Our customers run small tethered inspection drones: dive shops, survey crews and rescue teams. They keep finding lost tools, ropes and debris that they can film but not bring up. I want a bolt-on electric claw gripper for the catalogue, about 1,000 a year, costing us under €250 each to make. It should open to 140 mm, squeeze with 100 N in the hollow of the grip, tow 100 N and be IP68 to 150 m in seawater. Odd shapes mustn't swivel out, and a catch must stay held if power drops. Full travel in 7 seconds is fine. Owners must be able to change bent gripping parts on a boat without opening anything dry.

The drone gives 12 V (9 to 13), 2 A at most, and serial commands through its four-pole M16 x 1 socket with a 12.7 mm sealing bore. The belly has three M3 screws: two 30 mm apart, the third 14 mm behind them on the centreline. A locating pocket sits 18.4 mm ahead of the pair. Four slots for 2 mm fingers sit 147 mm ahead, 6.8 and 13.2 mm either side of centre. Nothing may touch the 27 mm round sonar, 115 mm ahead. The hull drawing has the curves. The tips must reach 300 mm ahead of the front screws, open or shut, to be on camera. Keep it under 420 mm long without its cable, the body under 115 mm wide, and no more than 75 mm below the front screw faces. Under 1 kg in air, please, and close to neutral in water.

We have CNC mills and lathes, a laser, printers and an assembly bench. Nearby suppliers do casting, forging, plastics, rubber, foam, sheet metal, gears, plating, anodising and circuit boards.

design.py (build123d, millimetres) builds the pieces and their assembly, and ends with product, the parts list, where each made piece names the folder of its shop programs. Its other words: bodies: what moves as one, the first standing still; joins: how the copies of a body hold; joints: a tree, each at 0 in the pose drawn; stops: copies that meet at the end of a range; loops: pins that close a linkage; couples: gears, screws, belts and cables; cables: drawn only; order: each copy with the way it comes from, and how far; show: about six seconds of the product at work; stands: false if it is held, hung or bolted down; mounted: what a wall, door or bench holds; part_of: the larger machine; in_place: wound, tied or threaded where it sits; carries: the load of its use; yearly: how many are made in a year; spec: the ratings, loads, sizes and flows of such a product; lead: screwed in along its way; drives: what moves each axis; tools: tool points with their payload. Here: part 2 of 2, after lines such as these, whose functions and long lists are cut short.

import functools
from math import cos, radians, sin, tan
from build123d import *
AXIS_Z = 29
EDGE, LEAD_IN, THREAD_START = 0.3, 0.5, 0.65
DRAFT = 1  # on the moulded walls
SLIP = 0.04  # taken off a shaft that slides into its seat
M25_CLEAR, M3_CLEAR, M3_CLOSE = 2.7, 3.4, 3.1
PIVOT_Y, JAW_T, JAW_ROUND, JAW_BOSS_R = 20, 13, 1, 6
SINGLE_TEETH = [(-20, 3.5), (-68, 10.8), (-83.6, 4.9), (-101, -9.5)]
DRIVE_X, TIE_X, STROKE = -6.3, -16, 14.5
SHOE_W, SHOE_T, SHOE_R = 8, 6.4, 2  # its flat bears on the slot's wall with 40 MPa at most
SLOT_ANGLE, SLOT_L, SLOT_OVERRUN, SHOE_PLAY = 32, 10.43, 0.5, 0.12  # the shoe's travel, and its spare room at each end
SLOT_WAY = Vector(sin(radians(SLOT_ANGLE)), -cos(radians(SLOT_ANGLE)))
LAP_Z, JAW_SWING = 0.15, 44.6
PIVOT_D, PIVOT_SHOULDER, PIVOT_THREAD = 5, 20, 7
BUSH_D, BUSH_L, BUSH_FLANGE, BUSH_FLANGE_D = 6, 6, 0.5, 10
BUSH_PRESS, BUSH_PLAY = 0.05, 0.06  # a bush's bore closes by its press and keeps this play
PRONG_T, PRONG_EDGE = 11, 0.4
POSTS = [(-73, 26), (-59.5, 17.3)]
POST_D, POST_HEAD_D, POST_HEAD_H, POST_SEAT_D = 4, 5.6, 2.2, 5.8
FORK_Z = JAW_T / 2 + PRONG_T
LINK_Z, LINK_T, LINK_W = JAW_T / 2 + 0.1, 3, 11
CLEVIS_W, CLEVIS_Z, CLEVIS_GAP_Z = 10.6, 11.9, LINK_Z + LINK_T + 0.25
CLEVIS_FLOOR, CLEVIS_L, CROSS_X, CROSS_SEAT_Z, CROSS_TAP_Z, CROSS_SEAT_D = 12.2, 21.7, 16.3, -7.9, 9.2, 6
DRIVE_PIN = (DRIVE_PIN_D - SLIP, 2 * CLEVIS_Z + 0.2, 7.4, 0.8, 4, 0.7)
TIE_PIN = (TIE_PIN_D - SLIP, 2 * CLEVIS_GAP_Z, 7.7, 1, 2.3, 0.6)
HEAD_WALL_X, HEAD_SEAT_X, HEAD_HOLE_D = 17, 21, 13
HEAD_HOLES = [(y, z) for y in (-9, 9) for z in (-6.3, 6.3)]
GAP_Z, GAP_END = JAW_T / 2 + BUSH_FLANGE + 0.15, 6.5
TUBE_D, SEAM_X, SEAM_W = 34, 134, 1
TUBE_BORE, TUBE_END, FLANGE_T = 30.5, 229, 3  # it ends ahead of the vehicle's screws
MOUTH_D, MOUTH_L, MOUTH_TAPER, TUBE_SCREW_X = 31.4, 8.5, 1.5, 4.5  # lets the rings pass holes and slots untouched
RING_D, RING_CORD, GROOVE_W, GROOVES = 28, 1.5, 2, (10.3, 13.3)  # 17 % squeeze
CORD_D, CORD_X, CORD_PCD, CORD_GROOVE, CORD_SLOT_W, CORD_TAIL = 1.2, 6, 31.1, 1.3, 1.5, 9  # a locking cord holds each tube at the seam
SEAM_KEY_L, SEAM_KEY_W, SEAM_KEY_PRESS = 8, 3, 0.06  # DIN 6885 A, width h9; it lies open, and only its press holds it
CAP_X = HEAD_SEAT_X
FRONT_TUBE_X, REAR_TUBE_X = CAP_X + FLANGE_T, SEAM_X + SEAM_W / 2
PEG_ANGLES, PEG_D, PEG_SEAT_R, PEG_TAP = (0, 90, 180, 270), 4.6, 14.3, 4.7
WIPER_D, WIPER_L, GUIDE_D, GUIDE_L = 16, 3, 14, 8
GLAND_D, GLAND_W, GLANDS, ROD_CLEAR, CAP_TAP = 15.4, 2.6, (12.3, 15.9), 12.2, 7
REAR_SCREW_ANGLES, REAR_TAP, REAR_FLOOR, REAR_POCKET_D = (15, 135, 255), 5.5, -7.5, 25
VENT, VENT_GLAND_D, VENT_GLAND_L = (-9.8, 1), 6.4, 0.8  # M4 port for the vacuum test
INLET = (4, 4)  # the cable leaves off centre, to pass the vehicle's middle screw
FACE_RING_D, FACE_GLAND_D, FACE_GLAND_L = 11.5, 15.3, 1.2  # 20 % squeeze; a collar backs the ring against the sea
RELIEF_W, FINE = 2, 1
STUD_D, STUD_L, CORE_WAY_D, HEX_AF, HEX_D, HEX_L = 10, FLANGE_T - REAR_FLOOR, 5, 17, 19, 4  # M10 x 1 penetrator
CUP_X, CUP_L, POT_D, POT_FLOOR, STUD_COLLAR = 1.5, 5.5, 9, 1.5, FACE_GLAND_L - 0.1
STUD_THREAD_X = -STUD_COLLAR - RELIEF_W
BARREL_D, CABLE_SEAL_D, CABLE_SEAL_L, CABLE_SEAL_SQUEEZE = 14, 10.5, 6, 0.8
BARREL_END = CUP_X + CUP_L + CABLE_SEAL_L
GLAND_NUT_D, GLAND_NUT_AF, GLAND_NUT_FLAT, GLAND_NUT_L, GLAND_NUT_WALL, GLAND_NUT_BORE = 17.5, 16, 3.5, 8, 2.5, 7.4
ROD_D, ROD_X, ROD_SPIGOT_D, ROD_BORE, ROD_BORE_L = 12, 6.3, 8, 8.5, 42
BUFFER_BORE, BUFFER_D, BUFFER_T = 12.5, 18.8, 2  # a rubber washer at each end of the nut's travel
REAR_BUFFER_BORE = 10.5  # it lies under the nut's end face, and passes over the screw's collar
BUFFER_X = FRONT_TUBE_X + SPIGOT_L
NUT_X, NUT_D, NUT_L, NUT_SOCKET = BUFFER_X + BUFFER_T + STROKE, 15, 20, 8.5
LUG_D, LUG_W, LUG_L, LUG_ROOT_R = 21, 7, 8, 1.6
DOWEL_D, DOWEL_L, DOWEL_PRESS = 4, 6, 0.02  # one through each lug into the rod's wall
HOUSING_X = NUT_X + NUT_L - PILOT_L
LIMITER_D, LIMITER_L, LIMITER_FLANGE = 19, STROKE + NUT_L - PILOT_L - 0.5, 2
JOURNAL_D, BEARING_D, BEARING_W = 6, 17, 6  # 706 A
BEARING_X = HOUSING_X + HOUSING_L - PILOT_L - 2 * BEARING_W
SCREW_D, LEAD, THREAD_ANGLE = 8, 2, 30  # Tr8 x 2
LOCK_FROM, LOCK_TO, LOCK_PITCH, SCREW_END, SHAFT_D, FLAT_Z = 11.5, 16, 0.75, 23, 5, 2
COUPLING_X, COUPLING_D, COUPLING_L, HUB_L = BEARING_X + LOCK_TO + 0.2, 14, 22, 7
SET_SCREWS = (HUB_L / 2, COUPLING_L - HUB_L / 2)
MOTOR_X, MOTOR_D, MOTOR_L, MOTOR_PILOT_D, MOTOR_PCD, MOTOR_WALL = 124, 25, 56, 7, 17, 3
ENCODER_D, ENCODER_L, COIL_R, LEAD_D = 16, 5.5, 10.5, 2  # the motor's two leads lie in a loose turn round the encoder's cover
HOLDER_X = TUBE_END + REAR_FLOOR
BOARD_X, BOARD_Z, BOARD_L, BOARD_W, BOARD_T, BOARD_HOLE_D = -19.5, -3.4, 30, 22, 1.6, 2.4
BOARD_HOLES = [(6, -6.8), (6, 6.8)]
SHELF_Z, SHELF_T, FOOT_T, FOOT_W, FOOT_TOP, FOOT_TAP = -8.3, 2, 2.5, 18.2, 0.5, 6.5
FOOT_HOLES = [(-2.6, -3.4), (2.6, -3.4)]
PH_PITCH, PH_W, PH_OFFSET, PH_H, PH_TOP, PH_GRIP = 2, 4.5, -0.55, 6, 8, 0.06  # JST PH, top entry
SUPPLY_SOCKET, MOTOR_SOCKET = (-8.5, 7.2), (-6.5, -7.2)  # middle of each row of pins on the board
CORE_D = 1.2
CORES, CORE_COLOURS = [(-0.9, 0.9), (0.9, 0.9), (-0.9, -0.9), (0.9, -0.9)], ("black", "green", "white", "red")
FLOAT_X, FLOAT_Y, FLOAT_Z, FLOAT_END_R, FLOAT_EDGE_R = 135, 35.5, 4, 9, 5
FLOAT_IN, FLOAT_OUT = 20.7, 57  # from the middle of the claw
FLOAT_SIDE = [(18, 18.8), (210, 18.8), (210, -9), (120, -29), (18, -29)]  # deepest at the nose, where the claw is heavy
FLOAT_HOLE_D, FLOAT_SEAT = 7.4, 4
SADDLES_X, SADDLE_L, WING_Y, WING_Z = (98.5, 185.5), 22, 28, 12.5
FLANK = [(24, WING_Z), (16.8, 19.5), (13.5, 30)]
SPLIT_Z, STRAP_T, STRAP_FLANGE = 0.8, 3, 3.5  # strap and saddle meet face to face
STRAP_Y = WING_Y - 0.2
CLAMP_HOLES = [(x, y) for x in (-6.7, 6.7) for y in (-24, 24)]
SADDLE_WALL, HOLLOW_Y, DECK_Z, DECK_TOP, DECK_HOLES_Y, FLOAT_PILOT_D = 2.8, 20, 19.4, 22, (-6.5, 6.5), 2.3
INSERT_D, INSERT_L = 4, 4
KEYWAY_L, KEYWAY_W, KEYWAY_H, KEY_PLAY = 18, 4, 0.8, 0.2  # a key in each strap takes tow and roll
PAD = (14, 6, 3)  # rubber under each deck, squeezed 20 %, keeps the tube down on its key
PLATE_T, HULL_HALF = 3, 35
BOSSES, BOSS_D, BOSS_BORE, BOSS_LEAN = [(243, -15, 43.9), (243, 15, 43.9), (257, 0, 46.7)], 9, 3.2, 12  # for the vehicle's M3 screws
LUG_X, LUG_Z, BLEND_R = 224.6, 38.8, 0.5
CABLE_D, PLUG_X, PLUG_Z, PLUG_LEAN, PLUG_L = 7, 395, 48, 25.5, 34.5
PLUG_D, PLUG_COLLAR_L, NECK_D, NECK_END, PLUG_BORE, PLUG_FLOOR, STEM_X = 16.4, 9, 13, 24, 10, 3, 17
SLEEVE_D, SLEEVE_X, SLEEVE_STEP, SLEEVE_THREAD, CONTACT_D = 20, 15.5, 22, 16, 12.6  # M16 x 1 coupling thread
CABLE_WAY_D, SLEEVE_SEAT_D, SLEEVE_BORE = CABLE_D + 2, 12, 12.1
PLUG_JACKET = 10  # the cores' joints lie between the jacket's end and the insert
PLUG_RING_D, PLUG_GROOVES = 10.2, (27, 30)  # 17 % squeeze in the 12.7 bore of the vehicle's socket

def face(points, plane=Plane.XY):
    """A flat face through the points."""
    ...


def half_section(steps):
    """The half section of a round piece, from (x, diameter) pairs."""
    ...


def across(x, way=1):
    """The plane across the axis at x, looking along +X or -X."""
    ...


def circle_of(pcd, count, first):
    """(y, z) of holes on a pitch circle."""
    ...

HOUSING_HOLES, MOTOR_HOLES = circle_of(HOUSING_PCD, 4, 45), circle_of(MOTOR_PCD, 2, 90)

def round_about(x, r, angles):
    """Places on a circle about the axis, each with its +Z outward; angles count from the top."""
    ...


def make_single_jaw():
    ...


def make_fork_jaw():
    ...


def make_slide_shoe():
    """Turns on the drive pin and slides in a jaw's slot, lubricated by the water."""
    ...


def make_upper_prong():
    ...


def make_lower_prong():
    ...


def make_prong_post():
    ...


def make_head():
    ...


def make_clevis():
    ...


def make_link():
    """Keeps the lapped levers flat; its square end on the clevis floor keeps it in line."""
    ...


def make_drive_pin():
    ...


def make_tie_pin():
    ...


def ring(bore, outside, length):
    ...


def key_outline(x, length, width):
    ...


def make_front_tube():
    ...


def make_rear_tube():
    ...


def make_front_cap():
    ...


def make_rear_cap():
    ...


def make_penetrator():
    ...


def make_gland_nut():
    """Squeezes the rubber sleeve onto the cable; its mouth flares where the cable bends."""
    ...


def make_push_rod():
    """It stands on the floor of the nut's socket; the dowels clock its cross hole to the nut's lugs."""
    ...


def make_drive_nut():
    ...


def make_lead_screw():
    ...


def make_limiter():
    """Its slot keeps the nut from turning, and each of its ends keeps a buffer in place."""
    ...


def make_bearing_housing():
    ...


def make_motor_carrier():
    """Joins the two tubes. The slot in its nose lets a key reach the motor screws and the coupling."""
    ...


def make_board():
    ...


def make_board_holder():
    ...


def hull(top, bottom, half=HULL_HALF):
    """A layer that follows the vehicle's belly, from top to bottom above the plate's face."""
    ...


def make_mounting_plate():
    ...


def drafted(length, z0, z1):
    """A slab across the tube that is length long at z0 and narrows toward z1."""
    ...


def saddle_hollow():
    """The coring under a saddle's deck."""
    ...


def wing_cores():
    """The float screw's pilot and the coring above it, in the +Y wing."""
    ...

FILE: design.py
def saddle_body(x):
    with BuildPart() as part:
        with BuildSketch(Plane.YZ):
            with BuildLine():
                Polyline((0, SPLIT_Z), (WING_Y, SPLIT_Z), (WING_Y, WING_Z), FLANK[0])
                ThreePointArc(*FLANK)
                Polyline(FLANK[2], (FLANK[2][0] - 0.3, 40), (0, 40))
                mirror(about=Plane.YZ)
            make_face()
        extrude(amount=SADDLE_L, both=True)
        add(drafted(SADDLE_L, 0, 45), mode=Mode.INTERSECT)
        fillet([e for e in part.edges() if WING_Z + 1 < e.center().Z < 39 and abs(e.center().X) > 1], BLEND_R)
        with Locations((-x, 0)):
            add(hull(20, -PLATE_T - 0.15), mode=Mode.SUBTRACT)
    return part.part


def saddle(x):
    with BuildPart() as part:
        add(saddle_body(x))
        Cylinder(TUBE_D / 2, 2 * SADDLE_L, rotation=(0, 90, 0), mode=Mode.SUBTRACT)
        add(saddle_hollow(), mode=Mode.SUBTRACT)
        with BuildSketch(Plane.XY.offset(45)):  # the well that takes the plate's bosses
            RectangleRounded(16.2, 22.2, 2.4)
        extrude(amount=DECK_TOP - 45, taper=DRAFT, mode=Mode.SUBTRACT)
        with Locations(*[(0, y) for y in DECK_HOLES_Y]):
            Hole(M3_CLEAR / 2)
        with Locations(*[(u, y, SPLIT_Z) for u, y in CLAMP_HOLES]):
            Hole(BOSS_BORE / 2)
            Cylinder(INSERT_D / 2, 2 * INSERT_L + 2, mode=Mode.SUBTRACT)
        with PolarLocations(0, 2):
            add(wing_cores(), mode=Mode.SUBTRACT)
    return part.part


def make_front_saddle():
    return saddle(SADDLES_X[0])


def make_rear_saddle():
    return saddle(SADDLES_X[1])


def strap_seat():
    with BuildSketch(Plane.YZ) as sketch:
        Circle(TUBE_D / 2)
        Rectangle(TUBE_D, TUBE_D, align=(Align.CENTER, Align.MIN))
    return sketch.sketch


def make_strap():
    with BuildPart() as part:
        with BuildSketch(Plane.YZ) as band:
            Circle(TUBE_D / 2 + STRAP_T)
            with Locations((0, SPLIT_Z - STRAP_FLANGE)):
                Rectangle(2 * STRAP_Y, TUBE_D, align=(Align.CENTER, Align.MIN))
            fillet([v for v in band.vertices() if v.Y < 0], 0.8)
        extrude(amount=SADDLE_L, both=True)
        add(drafted(SADDLE_L, SPLIT_Z, -TUBE_D), mode=Mode.INTERSECT)
        extrude(strap_seat(), SADDLE_L, both=True, mode=Mode.SUBTRACT)
        extrude(Pos(0, 0, -TUBE_D / 2) * key_outline(0, KEYWAY_L - 2 * KEY_PLAY, KEYWAY_W - KEY_PLAY), KEYWAY_H - KEY_PLAY, both=True)
        with Locations(*CLAMP_HOLES):
            Hole(M3_CLEAR / 2)
    return part.part


def float_body(side):
    """Rigid closed-cell foam; two pockets on its -Y side, open at the top, take the clamps' wings."""
    inner, outer, wing = FLOAT_Y - FLOAT_IN, FLOAT_OUT - FLOAT_Y, WING_Z - FLOAT_Z + 0.1
    with BuildPart() as part:
        with BuildSketch(Plane((0, -inner, 0), x_dir=(1, 0, 0), z_dir=(0, 1, 0))) as sketch:  # its second axis points to -Z
            with BuildLine():
                Polyline(*[(x - FLOAT_X, side * (FLOAT_Z - z)) for x, z in FLOAT_SIDE], close=True)
            make_face()
            fillet(sketch.vertices(), FLOAT_END_R)
        extrude(amount=inner + outer, taper=DRAFT)
        fillet(part.faces().sort_by(Axis.Y)[-1].edges(), FLOAT_EDGE_R)
        with BuildSketch(Plane.XZ.offset(FLOAT_Y - WING_Y)):
            with Locations(*[(x - FLOAT_X, side * wing) for x in SADDLES_X]):
                Rectangle(SADDLE_L + 0.6, 4 * wing)
        extrude(amount=inner, taper=-DRAFT, mode=Mode.SUBTRACT)
        for x in SADDLES_X:
            u = x - FLOAT_X
            revolve(face([(u, -inner), (u + M3_CLEAR / 2 - 0.1, -inner), (u + M3_CLEAR / 2 + 0.2, FLOAT_SEAT), (u + FLOAT_HOLE_D / 2, FLOAT_SEAT),
                          (u + FLOAT_HOLE_D / 2 + 0.35, outer + 1), (u, outer + 1)]), Axis((u, 0, 0), (0, 1, 0)), mode=Mode.SUBTRACT)
    return part.part


def make_right_float():
    return float_body(1)


def make_left_float():
    """It is fitted turned over, so its deep side is modelled upward."""
    return float_body(-1)


# ---------------------------------------------------------------- plug
def make_plug_body():
    with BuildPart() as part:
        revolve(half_section([(0, CABLE_WAY_D), (0, PLUG_D - 2 * EDGE), (EDGE, PLUG_D), (PLUG_COLLAR_L, PLUG_D), (PLUG_COLLAR_L, NECK_D),
                              (SLEEVE_X - SLIP, NECK_D), (SLEEVE_X - SLIP, SLEEVE_SEAT_D), (NECK_END - EDGE, SLEEVE_SEAT_D), (NECK_END, SLEEVE_SEAT_D - 2 * EDGE),
                              (NECK_END, PLUG_BORE), (PLUG_FLOOR, PLUG_BORE), (PLUG_FLOOR, CABLE_WAY_D)]), Axis.X)
    return part.part


def make_plug_sleeve():
    relief = NECK_END + RELIEF_W
    with BuildPart() as part:
        revolve(half_section([(SLEEVE_X, SLEEVE_BORE), (SLEEVE_X, PLUG_D - 2 * EDGE), (SLEEVE_X + EDGE, PLUG_D), (SLEEVE_STEP, PLUG_D), (SLEEVE_STEP, SLEEVE_D),
                              (PLUG_L - EDGE, SLEEVE_D), (PLUG_L, SLEEVE_D - 2 * EDGE), (PLUG_L, SLEEVE_THREAD), (relief, SLEEVE_THREAD),
                              (relief, SLEEVE_THREAD + 0.1), (NECK_END, SLEEVE_THREAD + 0.1), (NECK_END, SLEEVE_BORE)]), Axis.X)
    return part.part


# ---------------------------------------------------------------- bought parts
def make_contact_insert():
    stem = PLUG_BORE - 0.1
    grooves = [step for x in PLUG_GROOVES for step in ((x, CONTACT_D), (x, PLUG_RING_D), (x + GROOVE_W, PLUG_RING_D), (x + GROOVE_W, CONTACT_D))]
    with BuildPart() as part:
        revolve(half_section([(STEM_X, 0), (STEM_X, stem), (NECK_END, stem), (NECK_END, 14.7), (NECK_END + 2, 14.7), (NECK_END + 2, CONTACT_D),
                              *grooves, (PLUG_L, CONTACT_D), (PLUG_L, 0)]), Axis.X)
        with Locations(across(PLUG_L)), Locations(*circle_of(5, 4, 45), (0, 4.6)):  # four sockets and the key
            Hole(0.5, 7)
    return part.part


def make_plug_potting():
    """Seals the joints and lines the cable's way out."""
    with BuildPart() as part:
        revolve(half_section([(0, CABLE_D), (0, CABLE_WAY_D - SLIP), (PLUG_FLOOR, CABLE_WAY_D - SLIP), (PLUG_FLOOR, PLUG_BORE - SLIP),
                              (STEM_X, PLUG_BORE - SLIP), (STEM_X, 0), (PLUG_JACKET, 0), (PLUG_JACKET, CABLE_D)]), Axis.X)
        with Locations(across(0)), Locations(*CORES):
            Hole(CORE_D / 2)
    return part.part


def make_penetrator_potting():
    """Blocks water inside the cable: each core is stripped and soldered solid within it."""
    with BuildPart() as part:
        revolve(half_section([(-STUD_L - CUP_X, 0), (-STUD_L - CUP_X, CORE_WAY_D - SLIP), (0, CORE_WAY_D - SLIP), (0, POT_D - SLIP),
                              (CUP_L, POT_D - SLIP), (CUP_L, CABLE_D), (POT_FLOOR, CABLE_D), (POT_FLOOR, 0)]), Axis.X)
        with Locations(across(0)), Locations(*CORES):
            Hole(CORE_D / 2)
    return part.part


def make_gearmotor():
    with BuildPart() as part:
        revolve(half_section([(5, 0), (5, SHAFT_D + 0.04), (-2.5, SHAFT_D + 0.04), (-2.5, MOTOR_PILOT_D - 0.02), (0, MOTOR_PILOT_D - 0.02), (0, MOTOR_D), (25, MOTOR_D),
                              (25, 24.4), (MOTOR_L, 24.4), (MOTOR_L, ENCODER_D), (MOTOR_L + ENCODER_L, ENCODER_D), (MOTOR_L + ENCODER_L, 0)]), Axis.X)
        with Locations(across(0, -1)), Locations(*MOTOR_HOLES):
            Hole(1.5, 5)
        with Locations((MOTOR_L, 0)):  # the leads' outlet
            Box(ENCODER_L, 3, COIL_R + 1.5, align=Align.MIN)
    return part.part


def make_gearmotor_shaft():
    with BuildPart() as part:
        revolve(half_section([(-12, 0), (-12, SHAFT_D - 0.02), (5, SHAFT_D - 0.02), (5, 0)]), Axis.X)
        with Locations((-12, 0, FLAT_Z)):
            Box(8, SHAFT_D, 1, align=(Align.MIN, Align.CENTER, Align.MIN), mode=Mode.SUBTRACT)
    return part.part


def make_coupling():
    with BuildPart() as part:
        revolve(half_section([(0, SHAFT_D), (0, COUPLING_D), (HUB_L, COUPLING_D), (HUB_L, COUPLING_D - 0.6), (COUPLING_L - HUB_L, COUPLING_D - 0.6),
                              (COUPLING_L - HUB_L, COUPLING_D), (COUPLING_L, COUPLING_D), (COUPLING_L, SHAFT_D)]), Axis.X)
        with Locations(*[(x, 0, COUPLING_D / 2) for x in SET_SCREWS]):
            Hole(1.5, COUPLING_D / 2)
    return part.part


def make_bearing_inner():
    return ring(JOURNAL_D, 9.6, BEARING_W)


def make_bearing_outer():
    # With the balls and their cage
    with BuildPart() as part:
        revolve(half_section([(0, BEARING_D), (BEARING_W, BEARING_D), (BEARING_W, 13.6), (BEARING_W - EDGE, 13.6), (BEARING_W - EDGE, 9.66), (EDGE, 9.66), (EDGE, 13.6), (0, 13.6)]), Axis.X)
    return part.part


def make_pivot_bush():
    bore, d, end = PIVOT_D - 0.02 + BUSH_PLAY + BUSH_PRESS, BUSH_D + BUSH_PRESS, BUSH_L - BUSH_FLANGE
    with BuildPart() as part:
        revolve(half_section([(-BUSH_FLANGE, bore), (-BUSH_FLANGE, BUSH_FLANGE_D), (0, BUSH_FLANGE_D), (0, d), (end - EDGE, d), (end, d - EDGE), (end, bore)]), Axis.X)
    return part.part


def make_rod_wiper():
    """Its lip faces the sea and is drawn 0.15 into the rod."""
    with BuildPart() as part:
        revolve(half_section([(0, ROD_D - 0.3), (0, ROD_D + 0.8), (1.2, ROD_D + 1.8), (0, ROD_D + 2.2), (0, WIPER_D + 0.1), (WIPER_L, WIPER_D + 0.1),
                              (WIPER_L, ROD_D + 0.6), (1.5, ROD_D + 0.6)]), Axis.X)
    return part.part


def make_locking_cord():
    """Pushed in through the tube's slot, it lies half in the tube and half in the carrier; its tail pulls it out again."""
    with BuildPart() as part:
        with BuildSketch(Plane.XZ, mode=Mode.PRIVATE) as section:
            with Locations((0, -CORD_PCD / 2)):
                Circle(CORD_D / 2)
        revolve(section.sketch, -Axis.X, 335)
        extrude(section.sketch, CORD_TAIL, dir=(0, 1, 0))
    return part.part


def make_seam_key():
    with BuildPart() as part:
        extrude(key_outline(0, SEAM_KEY_L, SEAM_KEY_W), SEAM_KEY_W)
    return part.part


def make_nut_dowel():
    with BuildPart() as part:
        Cylinder(DOWEL_D / 2, DOWEL_L, align=(Align.CENTER, Align.CENTER, Align.MIN))
        chamfer(part.edges().filter_by(GeomType.CIRCLE), DOWEL_D / 10)
    return part.part


def make_clamp_pad():
    with BuildPart() as part:
        Box(*PAD, align=(Align.CENTER, Align.CENTER, Align.MAX))
    return part.part


def o_ring(bore, cord):
    with BuildPart() as part:
        Torus((bore + cord) / 2, cord / 2)
    return part.part


def screw(d, length, head, key=0, point=None):
    """head: (radius, z) from the shank up. With a key size it has a hexagon socket, else a cross recess."""
    tip_r, tip_l = point or (0.38 * d, 0.12 * d)
    top = head[-1][1]
    with BuildPart() as part:
        revolve(face([(0, -length), (tip_r, -length), (d / 2, tip_l - length), *head, (0, top)], Plane.XZ), Axis.Z)
        with BuildSketch(Plane.XY.offset(top)):
            if key:
                RegularPolygon(key / 2, 6, major_radius=False)
            else:
                Rectangle(d, 0.2 * d)
                Rectangle(0.2 * d, d)
        extrude(amount=-0.42 * d, mode=Mode.SUBTRACT)
    return part.part


def cap_screw(d, length):
    r, key = {2.5: (2.25, 2), 3: (2.75, 2.5)}[d]
    return screw(d, length, [(d / 2, 0), (r, 0), (r, 0.9 * d), (r - 0.08 * d, d)], key)


def button_screw(d, length):
    r, h, key = {2.5: (2.35, 1.4, 1.5), 3: (2.85, 1.65, 2), 4: (3.8, 2.2, 2.5)}[d]
    return screw(d, length, [(d / 2, 0), (r, 0), (r, 0.15 * h), (0.91 * r, 0.4 * h), (0.7 * r, 0.76 * h), (0.42 * r, h)], key)


def pan_screw(d, length, r, h, point=None):
    return screw(d, length, [(d / 2, 0), (r, 0), (r, h / 2), (0.62 * r, h)], point=point)


def make_pivot_screw():
    r = PIVOT_D / 2 - 0.01
    return screw(4, PIVOT_SHOULDER + PIVOT_THREAD, [(2, -PIVOT_SHOULDER), (r, -PIVOT_SHOULDER), (r, 0), (4, 0), (4, 3.2), (3.7, 3.5)], 2.5)


def washer(bore, outside, z0, z1):
    with BuildPart() as part:
        with BuildSketch(Plane.XY.offset(z0)):
            Circle(outside / 2)
            Circle(bore / 2, mode=Mode.SUBTRACT)
        extrude(amount=z1 - z0)
    return part.part


def e_clip(groove, outside, thickness):
    with BuildPart() as part:
        add(washer(groove, outside, 0, thickness))
        Box(outside, 0.85 * groove, 3, align=(Align.MIN, Align.CENTER, Align.CENTER), mode=Mode.SUBTRACT)
    return part.part


def make_locknut():
    with BuildPart() as part:
        revolve(face([(3, 0), (4.95, 0), (6, 0.8), (6, 2.2), (4.95, 3), (3, 3)], Plane.XZ), Axis.Z)
        with BuildSketch():
            RegularPolygon(5, 6, major_radius=False)
        extrude(amount=3, mode=Mode.INTERSECT)
    return part.part


def ph_socket(poles):
    """It stands on z = 0 with its pins along X and its mouth up."""
    with BuildPart() as part:
        with Locations((0, PH_OFFSET)):
            Box(PH_PITCH * poles + 1.9, PH_W, PH_H, align=(Align.CENTER, Align.CENTER, Align.MIN))
        add(ph_plug(poles, wired=False), mode=Mode.SUBTRACT)
    return part.part


def ph_pins(poles):
    return [(k - (poles - 1) / 2) * PH_PITCH for k in range(poles)]


def ph_plug(poles, wired=True):
    with BuildPart() as part:
        with BuildSketch(Plane.XY.offset(PH_TOP)):
            with Locations((0, PH_OFFSET)):
                Rectangle(PH_PITCH * poles + 0.8 + (PH_GRIP if wired else 0), 3.4)
                Rectangle(1.2, PH_W / 2, align=(Align.CENTER, Align.MIN))
        extrude(amount=-6.8)
        if wired:
            with Locations(*[(x, 0, PH_TOP) for x in ph_pins(poles)]):
                Hole(CORE_D / 2, 1)
    return part.part


# ---------------------------------------------------------------- assembly
def at(x, y=0, z=0):
    """A point of the product, from its place on the tube's axis."""
    return [x, y, AXIS_Z + z]


def on(x, y=0, z=0):
    return Location(tuple(at(x, y, z)))


FORWARD, REARWARD, OVER = Rot(0, -90, 0), Rot(0, 90, 0), Rot(180, 0, 0)  # where a part's +Z comes to point
PLUG = on(PLUG_X, 0, PLUG_Z) * Rot(0, -90 - PLUG_LEAN, 0)
PENETRATOR_X = TUBE_END + FLANGE_T
SOCKET_Z = BOARD_Z + BOARD_T
SUPPLY_AT, OUTPUT_AT = ((HOLDER_X + BOARD_X + x, y, SOCKET_Z) for x, y in (SUPPLY_SOCKET, MOTOR_SOCKET))
SHOE_Z = (JAW_T - SHOE_T) / 2
TUBE_ENDS = [(FRONT_TUBE_X, 1), (SEAM_X - SEAM_W / 2, -1), (REAR_TUBE_X, 1), (TUBE_END, -1)]

if __name__ == "__main__":
    post, link, strap = make_prong_post(), make_link(), make_strap()
    pivot_bush, pivot_screw, inner, outer = make_pivot_bush(), make_pivot_screw(), make_bearing_inner(), make_bearing_outer()
    tube_ring, insert, float_washer = o_ring(RING_D, RING_CORD), washer(3, INSERT_D, -INSERT_L, 0), washer(3.2, 7, 0, 0.5)
    shoe, cord, dowel, pad = make_slide_shoe(), make_locking_cord(), make_nut_dowel(), make_clamp_pad()
    rod_seal, plug_ring = o_ring(ROD_D, 2), o_ring(PLUG_RING_D, RING_CORD)
    head_screw, housing_screw, holder_screw = cap_screw(3, 10), cap_screw(2.5, 25), button_screw(2.5, 8)
    button_6, button_8, prong_screw = button_screw(3, 6), button_screw(3, 8), pan_screw(2.5, 6, 2.5, 2.1)
    peg_screw, set_screw = cap_screw(2.5, 4), screw(3, 5, [(1.5, 0)], 1.5)
    float_screw, board_screw = pan_screw(2.9, 19, 2.75, 2.4, (0.3, 2.3)), pan_screw(2.2, 6.5, 2.1, 1.8, (0.2, 1.8))
    sides = (Rot(0, 0, 0), OVER)
    floats = [on(FLOAT_X, FLOAT_Y, FLOAT_Z), on(FLOAT_X, -FLOAT_Y, FLOAT_Z) * OVER]
    float_seats = [place * Pos(x - FLOAT_X, FLOAT_SEAT) * Rot(-90, 0, 0) for place in floats for x in SADDLES_X]

    assembly = Compound(children=[
        on(SEAM_X) * make_motor_carrier(),  # Motor carrier-1
        on(SEAM_X, 0, -TUBE_D / 2) * make_seam_key(),  # Seam key-1
        on(MOTOR_X) * make_gearmotor(),  # Gearmotor-1
        on(MOTOR_X) * make_gearmotor_shaft(),  # Gearmotor shaft-1
        *[on(MOTOR_X - MOTOR_WALL, y, z) * FORWARD * button_6 for y, z in MOTOR_HOLES],  # Motor screw
        on(COUPLING_X) * make_coupling(),  # Coupling-1
        *[on(COUPLING_X + x, 0, FLAT_Z + 5) * set_screw for x in SET_SCREWS],  # Set screw
        on(HOUSING_X) * make_bearing_housing(),  # Bearing housing-1
        *[on(BEARING_X + k * BEARING_W) * inner for k in (0, 1)],  # Bearing inner
        *[on(BEARING_X + k * BEARING_W) * outer for k in (0, 1)],  # Bearing outer
        on(BEARING_X) * make_lead_screw(),  # Lead screw-1
        on(BEARING_X + 2 * BEARING_W) * REARWARD * make_locknut(),  # Locknut-1
        on(NUT_X) * make_drive_nut(),  # Drive nut-1
        on(HOUSING_X) * make_limiter(),  # Limiter-1
        *[on(HOUSING_X - LIMITER_FLANGE, y, z) * FORWARD * housing_screw for y, z in HOUSING_HOLES],  # Housing screw
        on(ROD_X) * make_push_rod(),  # Push rod-1
        *[on(NUT_X) * place * dowel for place in round_about(LUG_L / 2, LUG_D / 2 - DOWEL_L, (90, 270))],  # Nut dowel
        on(BUFFER_X) * ring(BUFFER_BORE, BUFFER_D, BUFFER_T),  # Buffer-1
        on(NUT_X + NUT_L) * ring(REAR_BUFFER_BORE, BUFFER_D, BUFFER_T),  # Rear buffer-1
        *[on(x + way * (s + GROOVE_W / 2)) * REARWARD * tube_ring for x, way in TUBE_ENDS for s in GROOVES],  # Tube ring
        on(FRONT_TUBE_X) * make_front_tube(),  # Front tube-1
        on(REAR_TUBE_X) * make_rear_tube(),  # Rear tube-1
        *[on(x + way * CORD_X) * cord for x, way in TUBE_ENDS[1:3]],  # Locking cord
        on(CAP_X) * make_front_cap(),  # Front cap-1
        *[on(FRONT_TUBE_X) * place * peg_screw for place in round_about(TUBE_SCREW_X, PEG_SEAT_R, PEG_ANGLES)],  # Front cap screw
        on(CAP_X) * make_rod_wiper(),  # Rod wiper-1
        on(CAP_X + WIPER_L) * ring(ROD_D + BUSH_PLAY + BUSH_PRESS, GUIDE_D + BUSH_PRESS, GUIDE_L),  # Rod bush-1
        *[on(CAP_X + x + GLAND_W / 2) * REARWARD * rod_seal for x in GLANDS],  # Rod seal
        on(TUBE_END) * make_rear_cap(),  # Rear cap-1
        *[on(TUBE_END) * place * button_6 for place in round_about(-TUBE_SCREW_X, TUBE_D / 2, REAR_SCREW_ANGLES)],  # Rear cap screw
        on(PENETRATOR_X - VENT_GLAND_L / 2, *VENT) * REARWARD * o_ring(4, 1),  # Vent ring-1
        on(PENETRATOR_X, *VENT) * REARWARD * button_screw(4, 8),  # Vent screw-1
        on(PENETRATOR_X - FACE_GLAND_L / 2, *INLET) * REARWARD * o_ring(FACE_RING_D, RING_CORD),  # Penetrator ring-1
        on(PENETRATOR_X, *INLET) * make_penetrator(),  # Penetrator-1
        on(PENETRATOR_X + CUP_X, *INLET) * make_penetrator_potting(),  # Penetrator potting-1
        on(PENETRATOR_X + CUP_X + CUP_L, *INLET) * ring(CABLE_D, CABLE_SEAL_D, CABLE_SEAL_L + CABLE_SEAL_SQUEEZE),  # Cable seal-1
        on(PENETRATOR_X + BARREL_END, *INLET) * make_gland_nut(),  # Gland nut-1
        on(HOLDER_X) * make_board_holder(),  # Board holder-1
        *[on(HOLDER_X - FOOT_T, y, z) * FORWARD * holder_screw for y, z in FOOT_HOLES],  # Holder screw
        on(HOLDER_X + BOARD_X, 0, BOARD_Z) * make_board(),  # Board-1
        *[on(HOLDER_X + BOARD_X + x, y, SOCKET_Z) * board_screw for x, y in BOARD_HOLES],  # Board screw
        on(*SUPPLY_AT) * Rot(0, 0, 180) * ph_socket(4),  # Supply socket-1
        on(*SUPPLY_AT) * Rot(0, 0, 180) * ph_plug(4),  # Supply plug-1
        on(*OUTPUT_AT) * ph_socket(6),  # Motor socket-1
        on(*OUTPUT_AT) * ph_plug(6),  # Motor plug-1
        PLUG * make_plug_body(),  # Plug body-1
        PLUG * make_plug_sleeve(),  # Plug sleeve-1
        PLUG * make_contact_insert(),  # Contact insert-1
        PLUG * make_plug_potting(),  # Plug potting-1
        *[PLUG * Pos(x + GROOVE_W / 2, 0) * REARWARD * plug_ring for x in PLUG_GROOVES],  # Plug ring
        on(0) * make_head(),  # Head-1
        *[on(HEAD_WALL_X, y, z) * FORWARD * head_screw for y, z in HEAD_HOLES],  # Head screw
        on(DRIVE_X) * make_clevis(),  # Clevis-1
        on(DRIVE_X + CROSS_X, 0, CROSS_SEAT_Z) * OVER * cap_screw(3, 16),  # Clevis screw-1
        on(0) * make_fork_jaw(),  # Fork jaw-1

        on(0) * OVER * make_single_jaw(),  # Single jaw-1
        on(0, 0, (JAW_T + PRONG_T) / 2) * make_upper_prong(),  # Upper prong-1
        on(0, 0, -(JAW_T + PRONG_T) / 2) * make_lower_prong(),  # Lower prong-1
        *[on(x, y, FORK_Z - POST_HEAD_H) * REARWARD * post for x, y in POSTS],  # Prong post
        *[on(x, y, POST_HEAD_H - FORK_Z) * OVER * prong_screw for x, y in POSTS],  # Prong screw
        *[on(0, y) * side * Pos(0, 0, JAW_T / 2) * REARWARD * pivot_bush for y in (PIVOT_Y, -PIVOT_Y) for side in sides],  # Pivot bush
        *[on(0, y, GAP_Z - PIVOT_SHOULDER) * OVER * pivot_screw for y in (PIVOT_Y, -PIVOT_Y)],  # Pivot screw
        *[on(DRIVE_X) * side * Pos(0, 0, SHOE_Z) * Rot(0, 0, SLOT_ANGLE) * shoe for side in sides],  # Slide shoe
        *[on(DRIVE_X, 0, z) * link for z in (LINK_Z, -LINK_Z - LINK_T)],  # Link
        on(TIE_X, 0, LINK_Z + LINK_T) * REARWARD * make_tie_pin(),  # Tie pin-1
        on(TIE_X, 0, LINK_Z + LINK_T - TIE_PIN[1]) * OVER * e_clip(2.3, 6, 0.6),  # Tie clip-1
        on(DRIVE_X, 0, CLEVIS_Z) * REARWARD * make_drive_pin(),  # Drive pin-1
        on(DRIVE_X, 0, CLEVIS_Z - DRIVE_PIN[1]) * OVER * e_clip(4, 9, 0.7),  # Drive clip-1
        on(0) * make_mounting_plate(),  # Mounting plate-1
        *[on(x, y, DECK_TOP) * OVER * insert for x in SADDLES_X for y in DECK_HOLES_Y],  # Plate insert
        on(SADDLES_X[0]) * make_front_saddle(),  # Front saddle-1
        on(SADDLES_X[1]) * make_rear_saddle(),  # Rear saddle-1
        *[on(x, y, DECK_Z) * OVER * button_8 for x in SADDLES_X for y in DECK_HOLES_Y],  # Saddle screw
        *[on(x, 0, DECK_Z) * pad for x in SADDLES_X],  # Clamp pad
        *[on(x + u, y, SPLIT_Z) * OVER * insert for x in SADDLES_X for u, y in CLAMP_HOLES],  # Clamp insert
        *[on(x) * strap for x in SADDLES_X],  # Strap
        *[on(x + u, y, SPLIT_Z - STRAP_FLANGE) * OVER * button_8 for x in SADDLES_X for u, y in CLAMP_HOLES],  # Clamp screw
        floats[0] * make_right_float(),  # Right float-1
        floats[1] * make_left_float(),  # Left float-1
        *[place * float_washer for place in float_seats],  # Float washer
        *[place * Pos(0, 0, 0.5) * float_screw for place in float_seats],  # Float screw
    ])


def copies(name, *numbers):
    """Copies 1 to n, or first to last."""
    first, last = numbers if len(numbers) == 2 else (1, numbers[0])
    return [f"{name}-{k}" for k in range(first, last + 1)]


def made(material, finish, *names):
    return {name: {"folder": name.lower().replace(" ", "_"), "material": material, "finish": finish} for name in names}


def thread(d, pitch, start, end, male=False):
    """start, end: points of the piece, or places along its X axis."""
    start, end = ([p, 0, 0] if isinstance(p, (int, float)) else list(p) for p in (start, end))
    return {"male": male, "d": d, "pitch": pitch, "from": start, "to": end}


def put(names, way=None, travel=0):
    step = {"put": [names] if isinstance(names, str) else names}
    return {**step, "from": way, "travel": travel} if way else step


def lead(d, finish, *stations):
    return {"d": d, "finish": finish, "through": [["frame", at(*point), list(way)] for point, way in stations]}


def rising(angle):
    return [cos(radians(angle)), 0, sin(radians(angle))]


def outward(angle):
    """Away from the tube's axis, counted from the top."""
    return [0, -sin(radians(angle)), cos(radians(angle))]


def in_plug(x, y=0, z=0):
    """A station of a cable inside the plug."""
    return tuple((PLUG * Pos(x, y, z)).position - Vector(at(0))), rising(90 + PLUG_LEAN)


def supply_core(colour, core, pin):
    """Out of the potting, in a slack bow over the board, and down into its plug."""
    (dy, dz), (x, y, z) = core, SUPPLY_AT
    start = (INLET[0] + dy, INLET[1] + dz)
    return lead(CORE_D, f"{colour} plastic", ((JACKET_X, *start), FRONT), ((HOLDER_X - 1, *start), FRONT), ((HOLDER_X - 11, dy - 1, 8 + dz), (-1, 0, 0.5)),
                ((x + pin + 4, y - 2.6, z + PH_TOP + 4.8), (-1, 0.65, 0)), ((x + pin, y, z + PH_TOP), BELOW))


def motor_lead(colour, outlet, pin):
    """From the outlet round the encoder's cover, over the top and down into the motor's plug."""
    start, (x, y, z) = MOTOR_X + MOTOR_L + outlet, OUTPUT_AT
    turn = [((start + rise, *(COIL_R * v for v in outward(a)[1:])), outward(a + 90)) for a, rise in ((0, 0), (90, 0), (180, 0.5), (270, 2))]
    return lead(LEAD_D, f"{colour} plastic", *turn, ((x + pin - 2.4, y + 6.8, z + PH_TOP + 6.8), (0.4, -1, 0)), ((x + pin, y, z + PH_TOP), BELOW))


FRONT, BACK, ABOVE, BELOW, FAR, NEAR = [-1, 0, 0], [1, 0, 0], [0, 0, 1], [0, 0, -1], [0, 1, 0], [0, -1, 0]
ALUMINIUM, STAINLESS, LAMINATE, NYLON = "aluminium 6061-T6", "stainless steel 316", "phenolic laminate", "PA6-GF30"
FLOAT_FOAM = {"grade": "rigid closed-cell polyurethane with an integral skin", "kg_m3": 240, "crush_MPa": 4, "proof_bar": 19}
MOTOR = "DC planetary gear motor 25 mm with Hall encoder, 12 V 24 W, 139:1, 86 rpm free, rated 1 N m at 1.3 A, gearbox 2 N m"
BEARING = "angular contact ball bearing 706A 6x17x6"
TURNS = 360 * STROKE / LEAD
ROD_FORCE, RATED_TORQUE, PEAK_TORQUE, SCREW_SPEED = 1100, 1, 1.3, 510  # N, N m, N m, degrees a second
ROD_LOAD = 1520  # N, with a slippery thread and the sea's push
JACKET_X, GLAND_END = PENETRATOR_X + CUP_X + POT_FLOOR, PENETRATOR_X + BARREL_END + GLAND_NUT_WALL

pieces = {
    **made(ALUMINIUM, "#404040 anodised", "Single jaw", "Fork jaw", "Upper prong", "Lower prong", "Link"),
    **made(ALUMINIUM, "black anodised", "Head", "Clevis", "Front tube", "Rear tube", "Front cap", "Rear cap", "Motor carrier", "Limiter"),
    **made(ALUMINIUM, "aluminium", "Bearing housing"),
    **made(STAINLESS, "stainless steel", "Push rod", "Lead screw", "Tie pin", "Prong post", "Penetrator", "Gland nut"),
    **made(STAINLESS, "blackened steel", "Plug body", "Plug sleeve"),
    **made(STAINLESS, "blackened steel", "Drive pin"),  # from bar cold-drawn to 450 MPa at yield
    **made(LAMINATE, "black plastic", "Slide shoe"),
    **made("phosphor bronze", "bronze", "Drive nut"),
    **made(NYLON, "#454545 plastic", "Mounting plate", "Front saddle", "Rear saddle", "Strap", "Board holder"),
    **made("foam", "#1a1a1a plastic", "Right float", "Left float"),
    **made("FR4", "green plastic", "Board"),
    "Gearmotor": {"bought": MOTOR, "finish": "zinc steel", "grams": 94, "threads": [thread(3, 0.5, (0, y, z), (5, y, z)) for y, z in MOTOR_HOLES]},
    "Gearmotor shaft": {"bought": MOTOR, "finish": "steel", "grams": 2},
    "Coupling": {"bought": "elastomer jaw coupling 14 x 22, 98 Shore A, bores 5 and 5, rated 2 N m", "finish": "aluminium", "grams": 7,
                 "threads": [thread(3, 0.5, (x, 0, COUPLING_D / 2), (x, 0, SHAFT_D / 2)) for x in SET_SCREWS]},
    "Bearing inner": {"bought": BEARING, "finish": "steel", "grams": 2},
    "Bearing outer": {"bought": BEARING, "finish": "steel", "grams": 4},
    "Rod bush": {"bought": "polymer plain bearing 12x14x8", "material": "acetal (POM)", "finish": "grey plastic", "grams": 0.5},
    "Pivot bush": {"bought": "flanged polymer plain bearing 5x6x6", "material": "acetal (POM)", "finish": "black plastic", "grams": 0.1},
    "Rod wiper": {"bought": "rod wiper 12x16x3, NBR 90", "material": "rubber NBR", "finish": "black rubber", "grams": 0.3},
    "Buffer": {"bought": "rubber buffer washer 12.5x18.8x2, NBR 90", "material": "rubber NBR", "finish": "black rubber", "grams": 0.4},
    "Rear buffer": {"bought": "rubber buffer washer 10.5x18.8x2, NBR 90", "material": "rubber NBR", "finish": "black rubber", "grams": 0.5},
    "Cable seal": {"bought": "gland sleeve 7x10.5x6.8, NBR 60", "material": "rubber NBR", "finish": "black rubber", "grams": 0.4},
    "Clamp pad": {"bought": "self-adhesive EPDM pad 14x6x3", "material": "rubber EPDM", "finish": "black rubber", "grams": 0.3},
    "Locking cord": {"bought": "nylon locking cord 1.2 x 100", "material": "PA6", "finish": "black plastic", "grams": 0.1},
    "Seam key": {"bought": "parallel key DIN 6885 A 3x3x8, stainless A4", "material": STAINLESS, "finish": "stainless steel", "grams": 0.5},
    "Pivot screw": {"bought": "shoulder screw 5 x 20, M4, stainless A4", "material": STAINLESS, "finish": "stainless steel", "grams": 5,
                    "threads": [thread(4, 0.7, (0, 0, -PIVOT_SHOULDER), (0, 0, -PIVOT_SHOULDER - PIVOT_THREAD), male=True)]},
    "Contact insert": {"bought": "sealed 4-pole socket insert for an M16 plug, 30 V 5 A, 20 bar", "material": "PBT-GF30", "finish": "#454545 plastic", "grams": 4},
    "Plug potting": {"bought": "polyurethane potting resin", "finish": "black plastic", "grams": 0.6},
    "Penetrator potting": {"bought": "marine epoxy potting resin", "finish": "black plastic", "grams": 0.6},
    "Supply socket": {"bought": "JST B4B-PH-K header, 2 A", "finish": "white plastic", "grams": 0.3},
    "Motor socket": {"bought": "JST B6B-PH-K header, 2 A", "finish": "white plastic", "grams": 0.4},
    "Supply plug": {"bought": "JST PHR-4 plug, 2 A", "finish": "white plastic", "grams": 0.2},
    "Motor plug": {"bought": "JST PHR-6 plug, 2 A", "finish": "white plastic", "grams": 0.3},
    **{name: {"bought": size, "material": "rubber NBR"} for name, size in {
        "Tube ring": "ORING 28x1.5", "Rod seal": "ORING 12x2", "Penetrator ring": "ORING 11.5x1.5", "Plug ring": "ORING 10.2x1.5", "Vent ring": "ORING 4x1"}.items()},
    **{name: {"bought": size, "material": STAINLESS, "finish": "stainless steel"} for name, size in {
        "Motor screw": "ISO7380 M3x6", "Rear cap screw": "ISO7380 M3x6", "Saddle screw": "ISO7380 M3x8", "Clamp screw": "ISO7380 M3x8",
        "Head screw": "ISO4762 M3x10", "Clevis screw": "ISO4762 M3x16", "Housing screw": "ISO4762 M2.5x25", "Holder screw": "ISO7380 M2.5x8",
        "Front cap screw": "ISO4762 M2.5x4", "Set screw": "ISO4026 M3x5", "Prong screw": "ISO7045 M2.5x6", "Float screw": "TAPPING 2.9x19",
        "Board screw": "TAPPING 2.2x6.5", "Float washer": "ISO7089 M3", "Locknut": "ISO4035 M6x0.75", "Tie clip": "DIN6799 2.3",
        "Drive clip": "DIN6799 4", "Nut dowel": "ISO2338 4x6", "Vent screw": "ISO7380 M4x8", "Plate insert": "INSERT M3x4", "Clamp insert": "INSERT M3x4"}.items()},
}
for name, threads in {
    "Rear cap": [thread(STUD_D, FINE, (FLANGE_T - FACE_GLAND_L, *INLET), (REAR_FLOOR, *INLET))],
    "Penetrator": [thread(STUD_D, FINE, STUD_THREAD_X, -STUD_L, male=True), thread(BARREL_D, FINE, HEX_L + RELIEF_W, BARREL_END, male=True)],
    "Gland nut": [thread(BARREL_D, FINE, -GLAND_NUT_L, -RELIEF_W)],
    "Lead screw": [thread(JOURNAL_D, LOCK_PITCH, LOCK_FROM, LOCK_TO, male=True)],
}.items():
    pieces[name]["threads"] = threads

product = {
    "name": "Underwater three-tip claw",
    "yearly": 1000,
    "part_of": "underwater vehicle",
    "stands": False,
    "mounted": ["Mounting plate-1", "Contact insert-1"],  # the vehicle holds the plate by its bosses and the plug in its keyed socket
    "pieces": pieces,
    "bodies": {
        "frame": ["Mounting plate-1"],  # it takes the plug's sleeve too, which a hand turns
        "screw": ["Gearmotor shaft-1", "Coupling-1", "Lead screw-1", "Locknut-1", *copies("Set screw", 2), *copies("Bearing inner", 2)],
        "rod": ["Drive nut-1", "Push rod-1", "Clevis-1", "Clevis screw-1", "Drive pin-1", "Drive clip-1", *copies("Link", 2), *copies("Nut dowel", 2), "Tie pin-1", "Tie clip-1"],
        "fork jaw": ["Fork jaw-1", "Upper prong-1", "Lower prong-1", *copies("Prong post", 2), *copies("Prong screw", 2), *copies("Pivot bush", 2)],
        "single jaw": ["Single jaw-1", *copies("Pivot bush", 3, 4)],
        "fork shoe": ["Slide shoe-1"],
        "single shoe": ["Slide shoe-2"],
    },
    # Stainless pins and screws go into wet aluminium with an insulating jointing paste; the lead screw, lugs and rings are greased.
    "joins": [
        *[[name, "Fork jaw-1", "press"] for name in copies("Pivot bush", 2)],
        *[[name, "Single jaw-1", "press"] for name in copies("Pivot bush", 3, 4)],
        ["Rod bush-1", "Front cap-1", "press"], ["Seam key-1", "Motor carrier-1", "press"],
        *[[name, "Upper prong-1", "press"] for name in copies("Prong post", 2)],
        *[[name, "Drive nut-1", "press"] for name in copies("Nut dowel", 2)],
        ["Clamp pad-1", "Front saddle-1", "glue"], ["Clamp pad-2", "Rear saddle-1", "glue"],
        # The inserts are knurled and melted in
        *[[name, "Mounting plate-1", "press"] for name in copies("Plate insert", 4)],
        *[[name, "Front saddle-1", "press"] for name in copies("Clamp insert", 4)],
        *[[name, "Rear saddle-1", "press"] for name in copies("Clamp insert", 5, 8)],
        ["Supply socket-1", "Board-1", "solder"], ["Motor socket-1", "Board-1", "solder"],
        ["Supply plug-1", "Supply socket-1", "press"], ["Motor plug-1", "Motor socket-1", "press"],  # friction locks
        ["Penetrator potting-1", "Penetrator-1", "glue"], ["Plug potting-1", "Plug body-1", "glue"], ["Contact insert-1", "Plug body-1", "glue"],
    ],
    "joints": [
        {"name": "screw", "type": "hinge", "on": "frame", "moves": "screw", "at": at(BEARING_X + BEARING_W), "axis": BACK, "range": [0, TURNS]},
        {"name": "rod", "type": "slide", "on": "frame", "moves": "rod", "at": at(CAP_X + WIPER_L + GUIDE_L / 2), "axis": FRONT, "range": [0, STROKE]},
        {"name": "fork jaw", "type": "hinge", "on": "frame", "moves": "fork jaw", "at": at(0, PIVOT_Y), "axis": BELOW, "range": [0, JAW_SWING]},
        {"name": "single jaw", "type": "hinge", "on": "frame", "moves": "single jaw", "at": at(0, -PIVOT_Y), "axis": ABOVE, "range": [0, JAW_SWING]},
        *[{"name": f"{name} shoe", "type": "slide", "on": f"{name} jaw", "moves": f"{name} shoe", "at": at(DRIVE_X, 0, side * SHOE_Z),
           "axis": [SLOT_WAY.X, side * SLOT_WAY.Y, 0], "range": [0, SLOT_L]} for name, side in (("fork", 1), ("single", -1))],
    ],
    "couples": [{"follows": "rod", "drive": "screw", "ratio": LEAD / 360, "between": ["Drive nut-1", "Lead screw-1"]}],
    "loops": [{"between": [f"{name} shoe", "rod"], "at": at(DRIVE_X, 0, side * SHOE_Z), "axis": ABOVE} for name, side in (("fork", 1), ("single", -1))],
    "stops": [{"joint": "screw", "at": 0, "between": ["Drive nut-1", "Rear buffer-1"]},
              {"joint": "screw", "at": TURNS, "between": ["Drive nut-1", "Buffer-1"]}],
    # 1100 N on the rod gives 109 N in the hollow of the nearly shut jaws, with friction of 0.15 at the wet shoes and bushes; seals and lugs add 55 N.
    # The greased Tr8 x 2 needs 1.01 N m for that at friction 0.15, and 1.23 N m at 0.2. The peak is what the bridge's 1.65 A gives.
    # Its lead angle of 5.2 degrees locks the grip from friction 0.09 up; the gearbox and the shorted motor stand behind it.
    "drives": [{"joint": "screw", "by": ["Gearmotor-1", "Gearmotor shaft-1"], "rated": RATED_TORQUE, "peak": PEAK_TORQUE, "speed": SCREW_SPEED}],
    "tools": [{"on": "Single jaw-1", "at": at(SINGLE_TEETH[1][0], -SINGLE_TEETH[1][1]), "payload_kg": 10}],
    "carries": [{"on": ["Single jaw-1", "Upper prong-1", "Lower prong-1"], "newtons": 100, "way": FRONT}],
    # 12 V rail: 9 to 13 V, 2 A from the vehicle, by the plug, the four-core cable and the supply socket, through fuse, suppressor and polarity guard.
    # 3.3 V rail: 20 mA from the board's regulator, for controller and encoder.
    # Gearmotor: DRV8870 bridge (3.6 A) with its own dead time, which chops at 1.65 A; by the motor socket and a two-core lead.
    # Encoder: two Hall channels to the controller, by the same socket and a four-core lead. Nothing moves at power-up, so a grip outlasts a power cut.
    #   The drive creeps until an opening has brought the nut onto the front buffer; from then on the controller slows down
    #   and stops 0.2 mm short of each buffer. No brake.
    # Current shunt: on the board, to the controller's converter, which ends a grip at 1.23 N m on the screw and a blocked opening at 500 N, set against a load cell.
    # Commands and stop: UART on the other two cores; the vehicle stops the drive by cutting the 12 V rail.
    "cables": [
        # Polyurethane jacket; it bows round the driver's way to the vehicle's middle screw
        lead(CABLE_D, "#333333 rubber", ((JACKET_X, *INLET), BACK), ((GLAND_END, *INLET), BACK), ((257.5, 6.6, 4), (1, 0.53, 0)), ((269, 9.5, 3.5), (1, 0, -0.05)),
             ((306, 0.4, 1.4), (1, -0.06, 0.03)), ((336, 0, 5.2), rising(11)), ((370, 0, 15), rising(22)), ((389, 0, 26.5), rising(43)), in_plug(0), in_plug(PLUG_JACKET)),
        *[lead(CORE_D, f"{colour} plastic", in_plug(PLUG_JACKET, *core), in_plug(STEM_X, *core)) for colour, core in zip(CORE_COLOURS, CORES)],
        # The cores are crimped before potting and clicked into their plug once they have passed the cap
        *[supply_core(*core) for core in zip(CORE_COLOURS, CORES, ph_pins(4))],
        # Drawn straight, the motor's leads reach 25 mm out of the tube, where they are plugged before the tail goes in
        motor_lead("red", 1.5, -4), motor_lead("grey", 4, 2),
    ],
    "order": [
        put("Motor carrier-1"),
        put("Seam key-1", BELOW, 10),  # pressed in over a mandrel in the motor's bore
        put(["Gearmotor-1", "Gearmotor shaft-1"], BACK, 45),
        put(copies("Motor screw", 2), FRONT, 45),
        put("Coupling-1", FRONT, 35),
        put("Set screw-2", ABOVE, 20),
        {"group": "spindle", "steps": [
            put("Drive nut-1"),
            put("Push rod-1", FRONT, 15),
            put("Nut dowel-1", NEAR, 10),
            put("Nut dowel-2", FAR, 10),
            {**put("Lead screw-1", BACK, 30), "lead": LEAD, "at": at(BEARING_X)},
            put("Limiter-1", BACK, 65),
            put("Rear buffer-1", BACK, 30),
            put("Bearing housing-1", BACK, 35),
            put(["Bearing inner-1", "Bearing outer-1"], BACK, 30),
            put(["Bearing inner-2", "Bearing outer-2"], BACK, 30),
            put("Locknut-1", BACK, 20)]},
        put("@spindle", FRONT, 20),
        put(copies("Housing screw", 4), FRONT, 80),
        put("Set screw-1", ABOVE, 20),
        put("Buffer-1", FRONT, 40),
        put(copies("Tube ring", 3, 4), FRONT, 125),
        put(copies("Tube ring", 5, 6), BACK, 45),
        put("Front tube-1", FRONT, 135),
        put("Rear tube-1", BACK, 50),
        {"put": copies("Locking cord", 2), "in_place": "threaded"},
        {"group": "gland", "steps": [
            put("Front cap-1"),
            put("Rod seal-1", FRONT, 20),
            put("Rod seal-2", BACK, 10),
            put("Rod bush-1", FRONT, 20),
            put("Rod wiper-1", FRONT, 10),
            put(copies("Tube ring", 2), BACK, 15)]},
        put("@gland", FRONT, 45),
        *[put(f"Front cap screw-{k + 1}", outward(a), 10) for k, a in enumerate(PEG_ANGLES)],
        {"group": "controller", "steps": [put("Board-1"), put(["Supply socket-1", "Motor socket-1"], ABOVE, 10)]},
        {"group": "tail", "steps": [
            put("Rear cap-1"),
            put(copies("Tube ring", 7, 8), FRONT, 15),
            put("Penetrator ring-1", BACK, 10),
            put("Penetrator-1", BACK, 15),
            put("Cable seal-1", BACK, 10),
            put("Gland nut-1", BACK, 15),
            {"put": ["Penetrator potting-1"], "in_place": "poured"},
            put("Board holder-1", FRONT, 15),
            {"put": copies("Holder screw", 2), "path": [[-9, 0, 0], [0, 0, 6], [-35, 0, 0]]},
            {"put": ["@controller"], "path": [[0, 0, 3], [-8, 0, 0], [0, 0, 25]]},
            put(copies("Board screw", 2), ABOVE, 25),
            put("Supply plug-1", ABOVE, 6),
            put("Motor plug-1", ABOVE, 6)]},
        put("@tail", BACK, 45),
        *[put(f"Rear cap screw-{k + 1}", outward(a), 10) for k, a in enumerate(REAR_SCREW_ANGLES)],
        put("Vent ring-1", BACK, 20),
        put("Vent screw-1", BACK, 25),
        put("Head-1", FRONT, 35),
        put(copies("Head screw", 4), FRONT, 40),
        put("Clevis-1", FRONT, 25),
        put("Clevis screw-1", BELOW, 35),
        {"group": "fork", "steps": [
            put("Fork jaw-1"),
            put(["Pivot bush-1", "Upper prong-1"], ABOVE, 15),
            put(["Pivot bush-2", "Lower prong-1"], BELOW, 15),
            put(copies("Prong post", 2), ABOVE, 35),
            put(copies("Prong screw", 2), BELOW, 15)]},
        {"group": "finger", "steps": [put("Single jaw-1"), put("Pivot bush-3", ABOVE, 10), put("Pivot bush-4", BELOW, 10)]},
        # The jaws are stacked on a jig, over a short dummy pin that keeps links and shoes in line until the drive pin pushes it out
        {"group": "jaws", "steps": [
            put("Link-2"),
            put("@finger", ABOVE, 20),
            put("Slide shoe-2", ABOVE, 20),
            put("@fork", [-SLOT_WAY.X, -SLOT_WAY.Y, 0], 50),
            put("Slide shoe-1", ABOVE, 20),
            put("Link-1", ABOVE, 20),
            put("Tie pin-1", ABOVE, 35),
            put("Tie clip-1", FRONT, 10)]},
        put("@jaws", FRONT, 25),
        put("Drive pin-1", ABOVE, 35),
        put(copies("Pivot screw", 2), BELOW, 35),
        put("Drive clip-1", FRONT, 20),
        {"group": "mount", "steps": [
            put("Mounting plate-1"),
            put(copies("Plate insert", 4), BELOW, 10),
            put(["Front saddle-1", "Rear saddle-1"], BELOW, 20),
            put(copies("Saddle screw", 4), BELOW, 30),
            put(copies("Clamp pad", 2), BELOW, 30),
            put(copies("Clamp insert", 8), BELOW, 10)]},
        put("@mount", ABOVE, 25),
        put(copies("Strap", 2), BELOW, 25),
        put(copies("Clamp screw", 8), BELOW, 25),
        put("Right float-1", FAR, 15),
        put(copies("Float washer", 2), FAR, 20),
        put(copies("Float screw", 2), FAR, 40),
        put("Left float-1", NEAR, 15),
        put(copies("Float washer", 3, 4), NEAR, 20),
        put(copies("Float screw", 3, 4), NEAR, 40),
        {"group": "plug", "steps": [
            put("Plug body-1"),
            put("Plug sleeve-1", rising(90 + PLUG_LEAN), 15),
            put("Contact insert-1", rising(90 + PLUG_LEAN), 25),
            {"put": ["Plug potting-1"], "in_place": "poured"},
            put(copies("Plug ring", 2), rising(90 + PLUG_LEAN), 15)]},
        put("@plug", rising(90 + PLUG_LEAN), 20),
    ],
    "show": [{"move": {"screw": to}, "seconds": round(TURNS / SCREW_SPEED, 1), "steady": True} for to in (TURNS, 0)],
    "spec": {"grams": 970, "volts": 12, "watts": 24, "ip": 68,
             "work": [{"drive": "screw", "by": "motor", "out": "rod", "travel": STROKE, "newtons": ROD_FORCE, "rated": 1000 * RATED_TORQUE}],
             "loads": [{"joint": "rod", "newtons": ROD_LOAD}, {"joint": "screw", "newton_metres": PEAK_TORQUE},
                       *[{"in": tube, "bar": 15} for tube in ("Front tube-1", "Rear tube-1")]]},  # the sea presses from outside
}
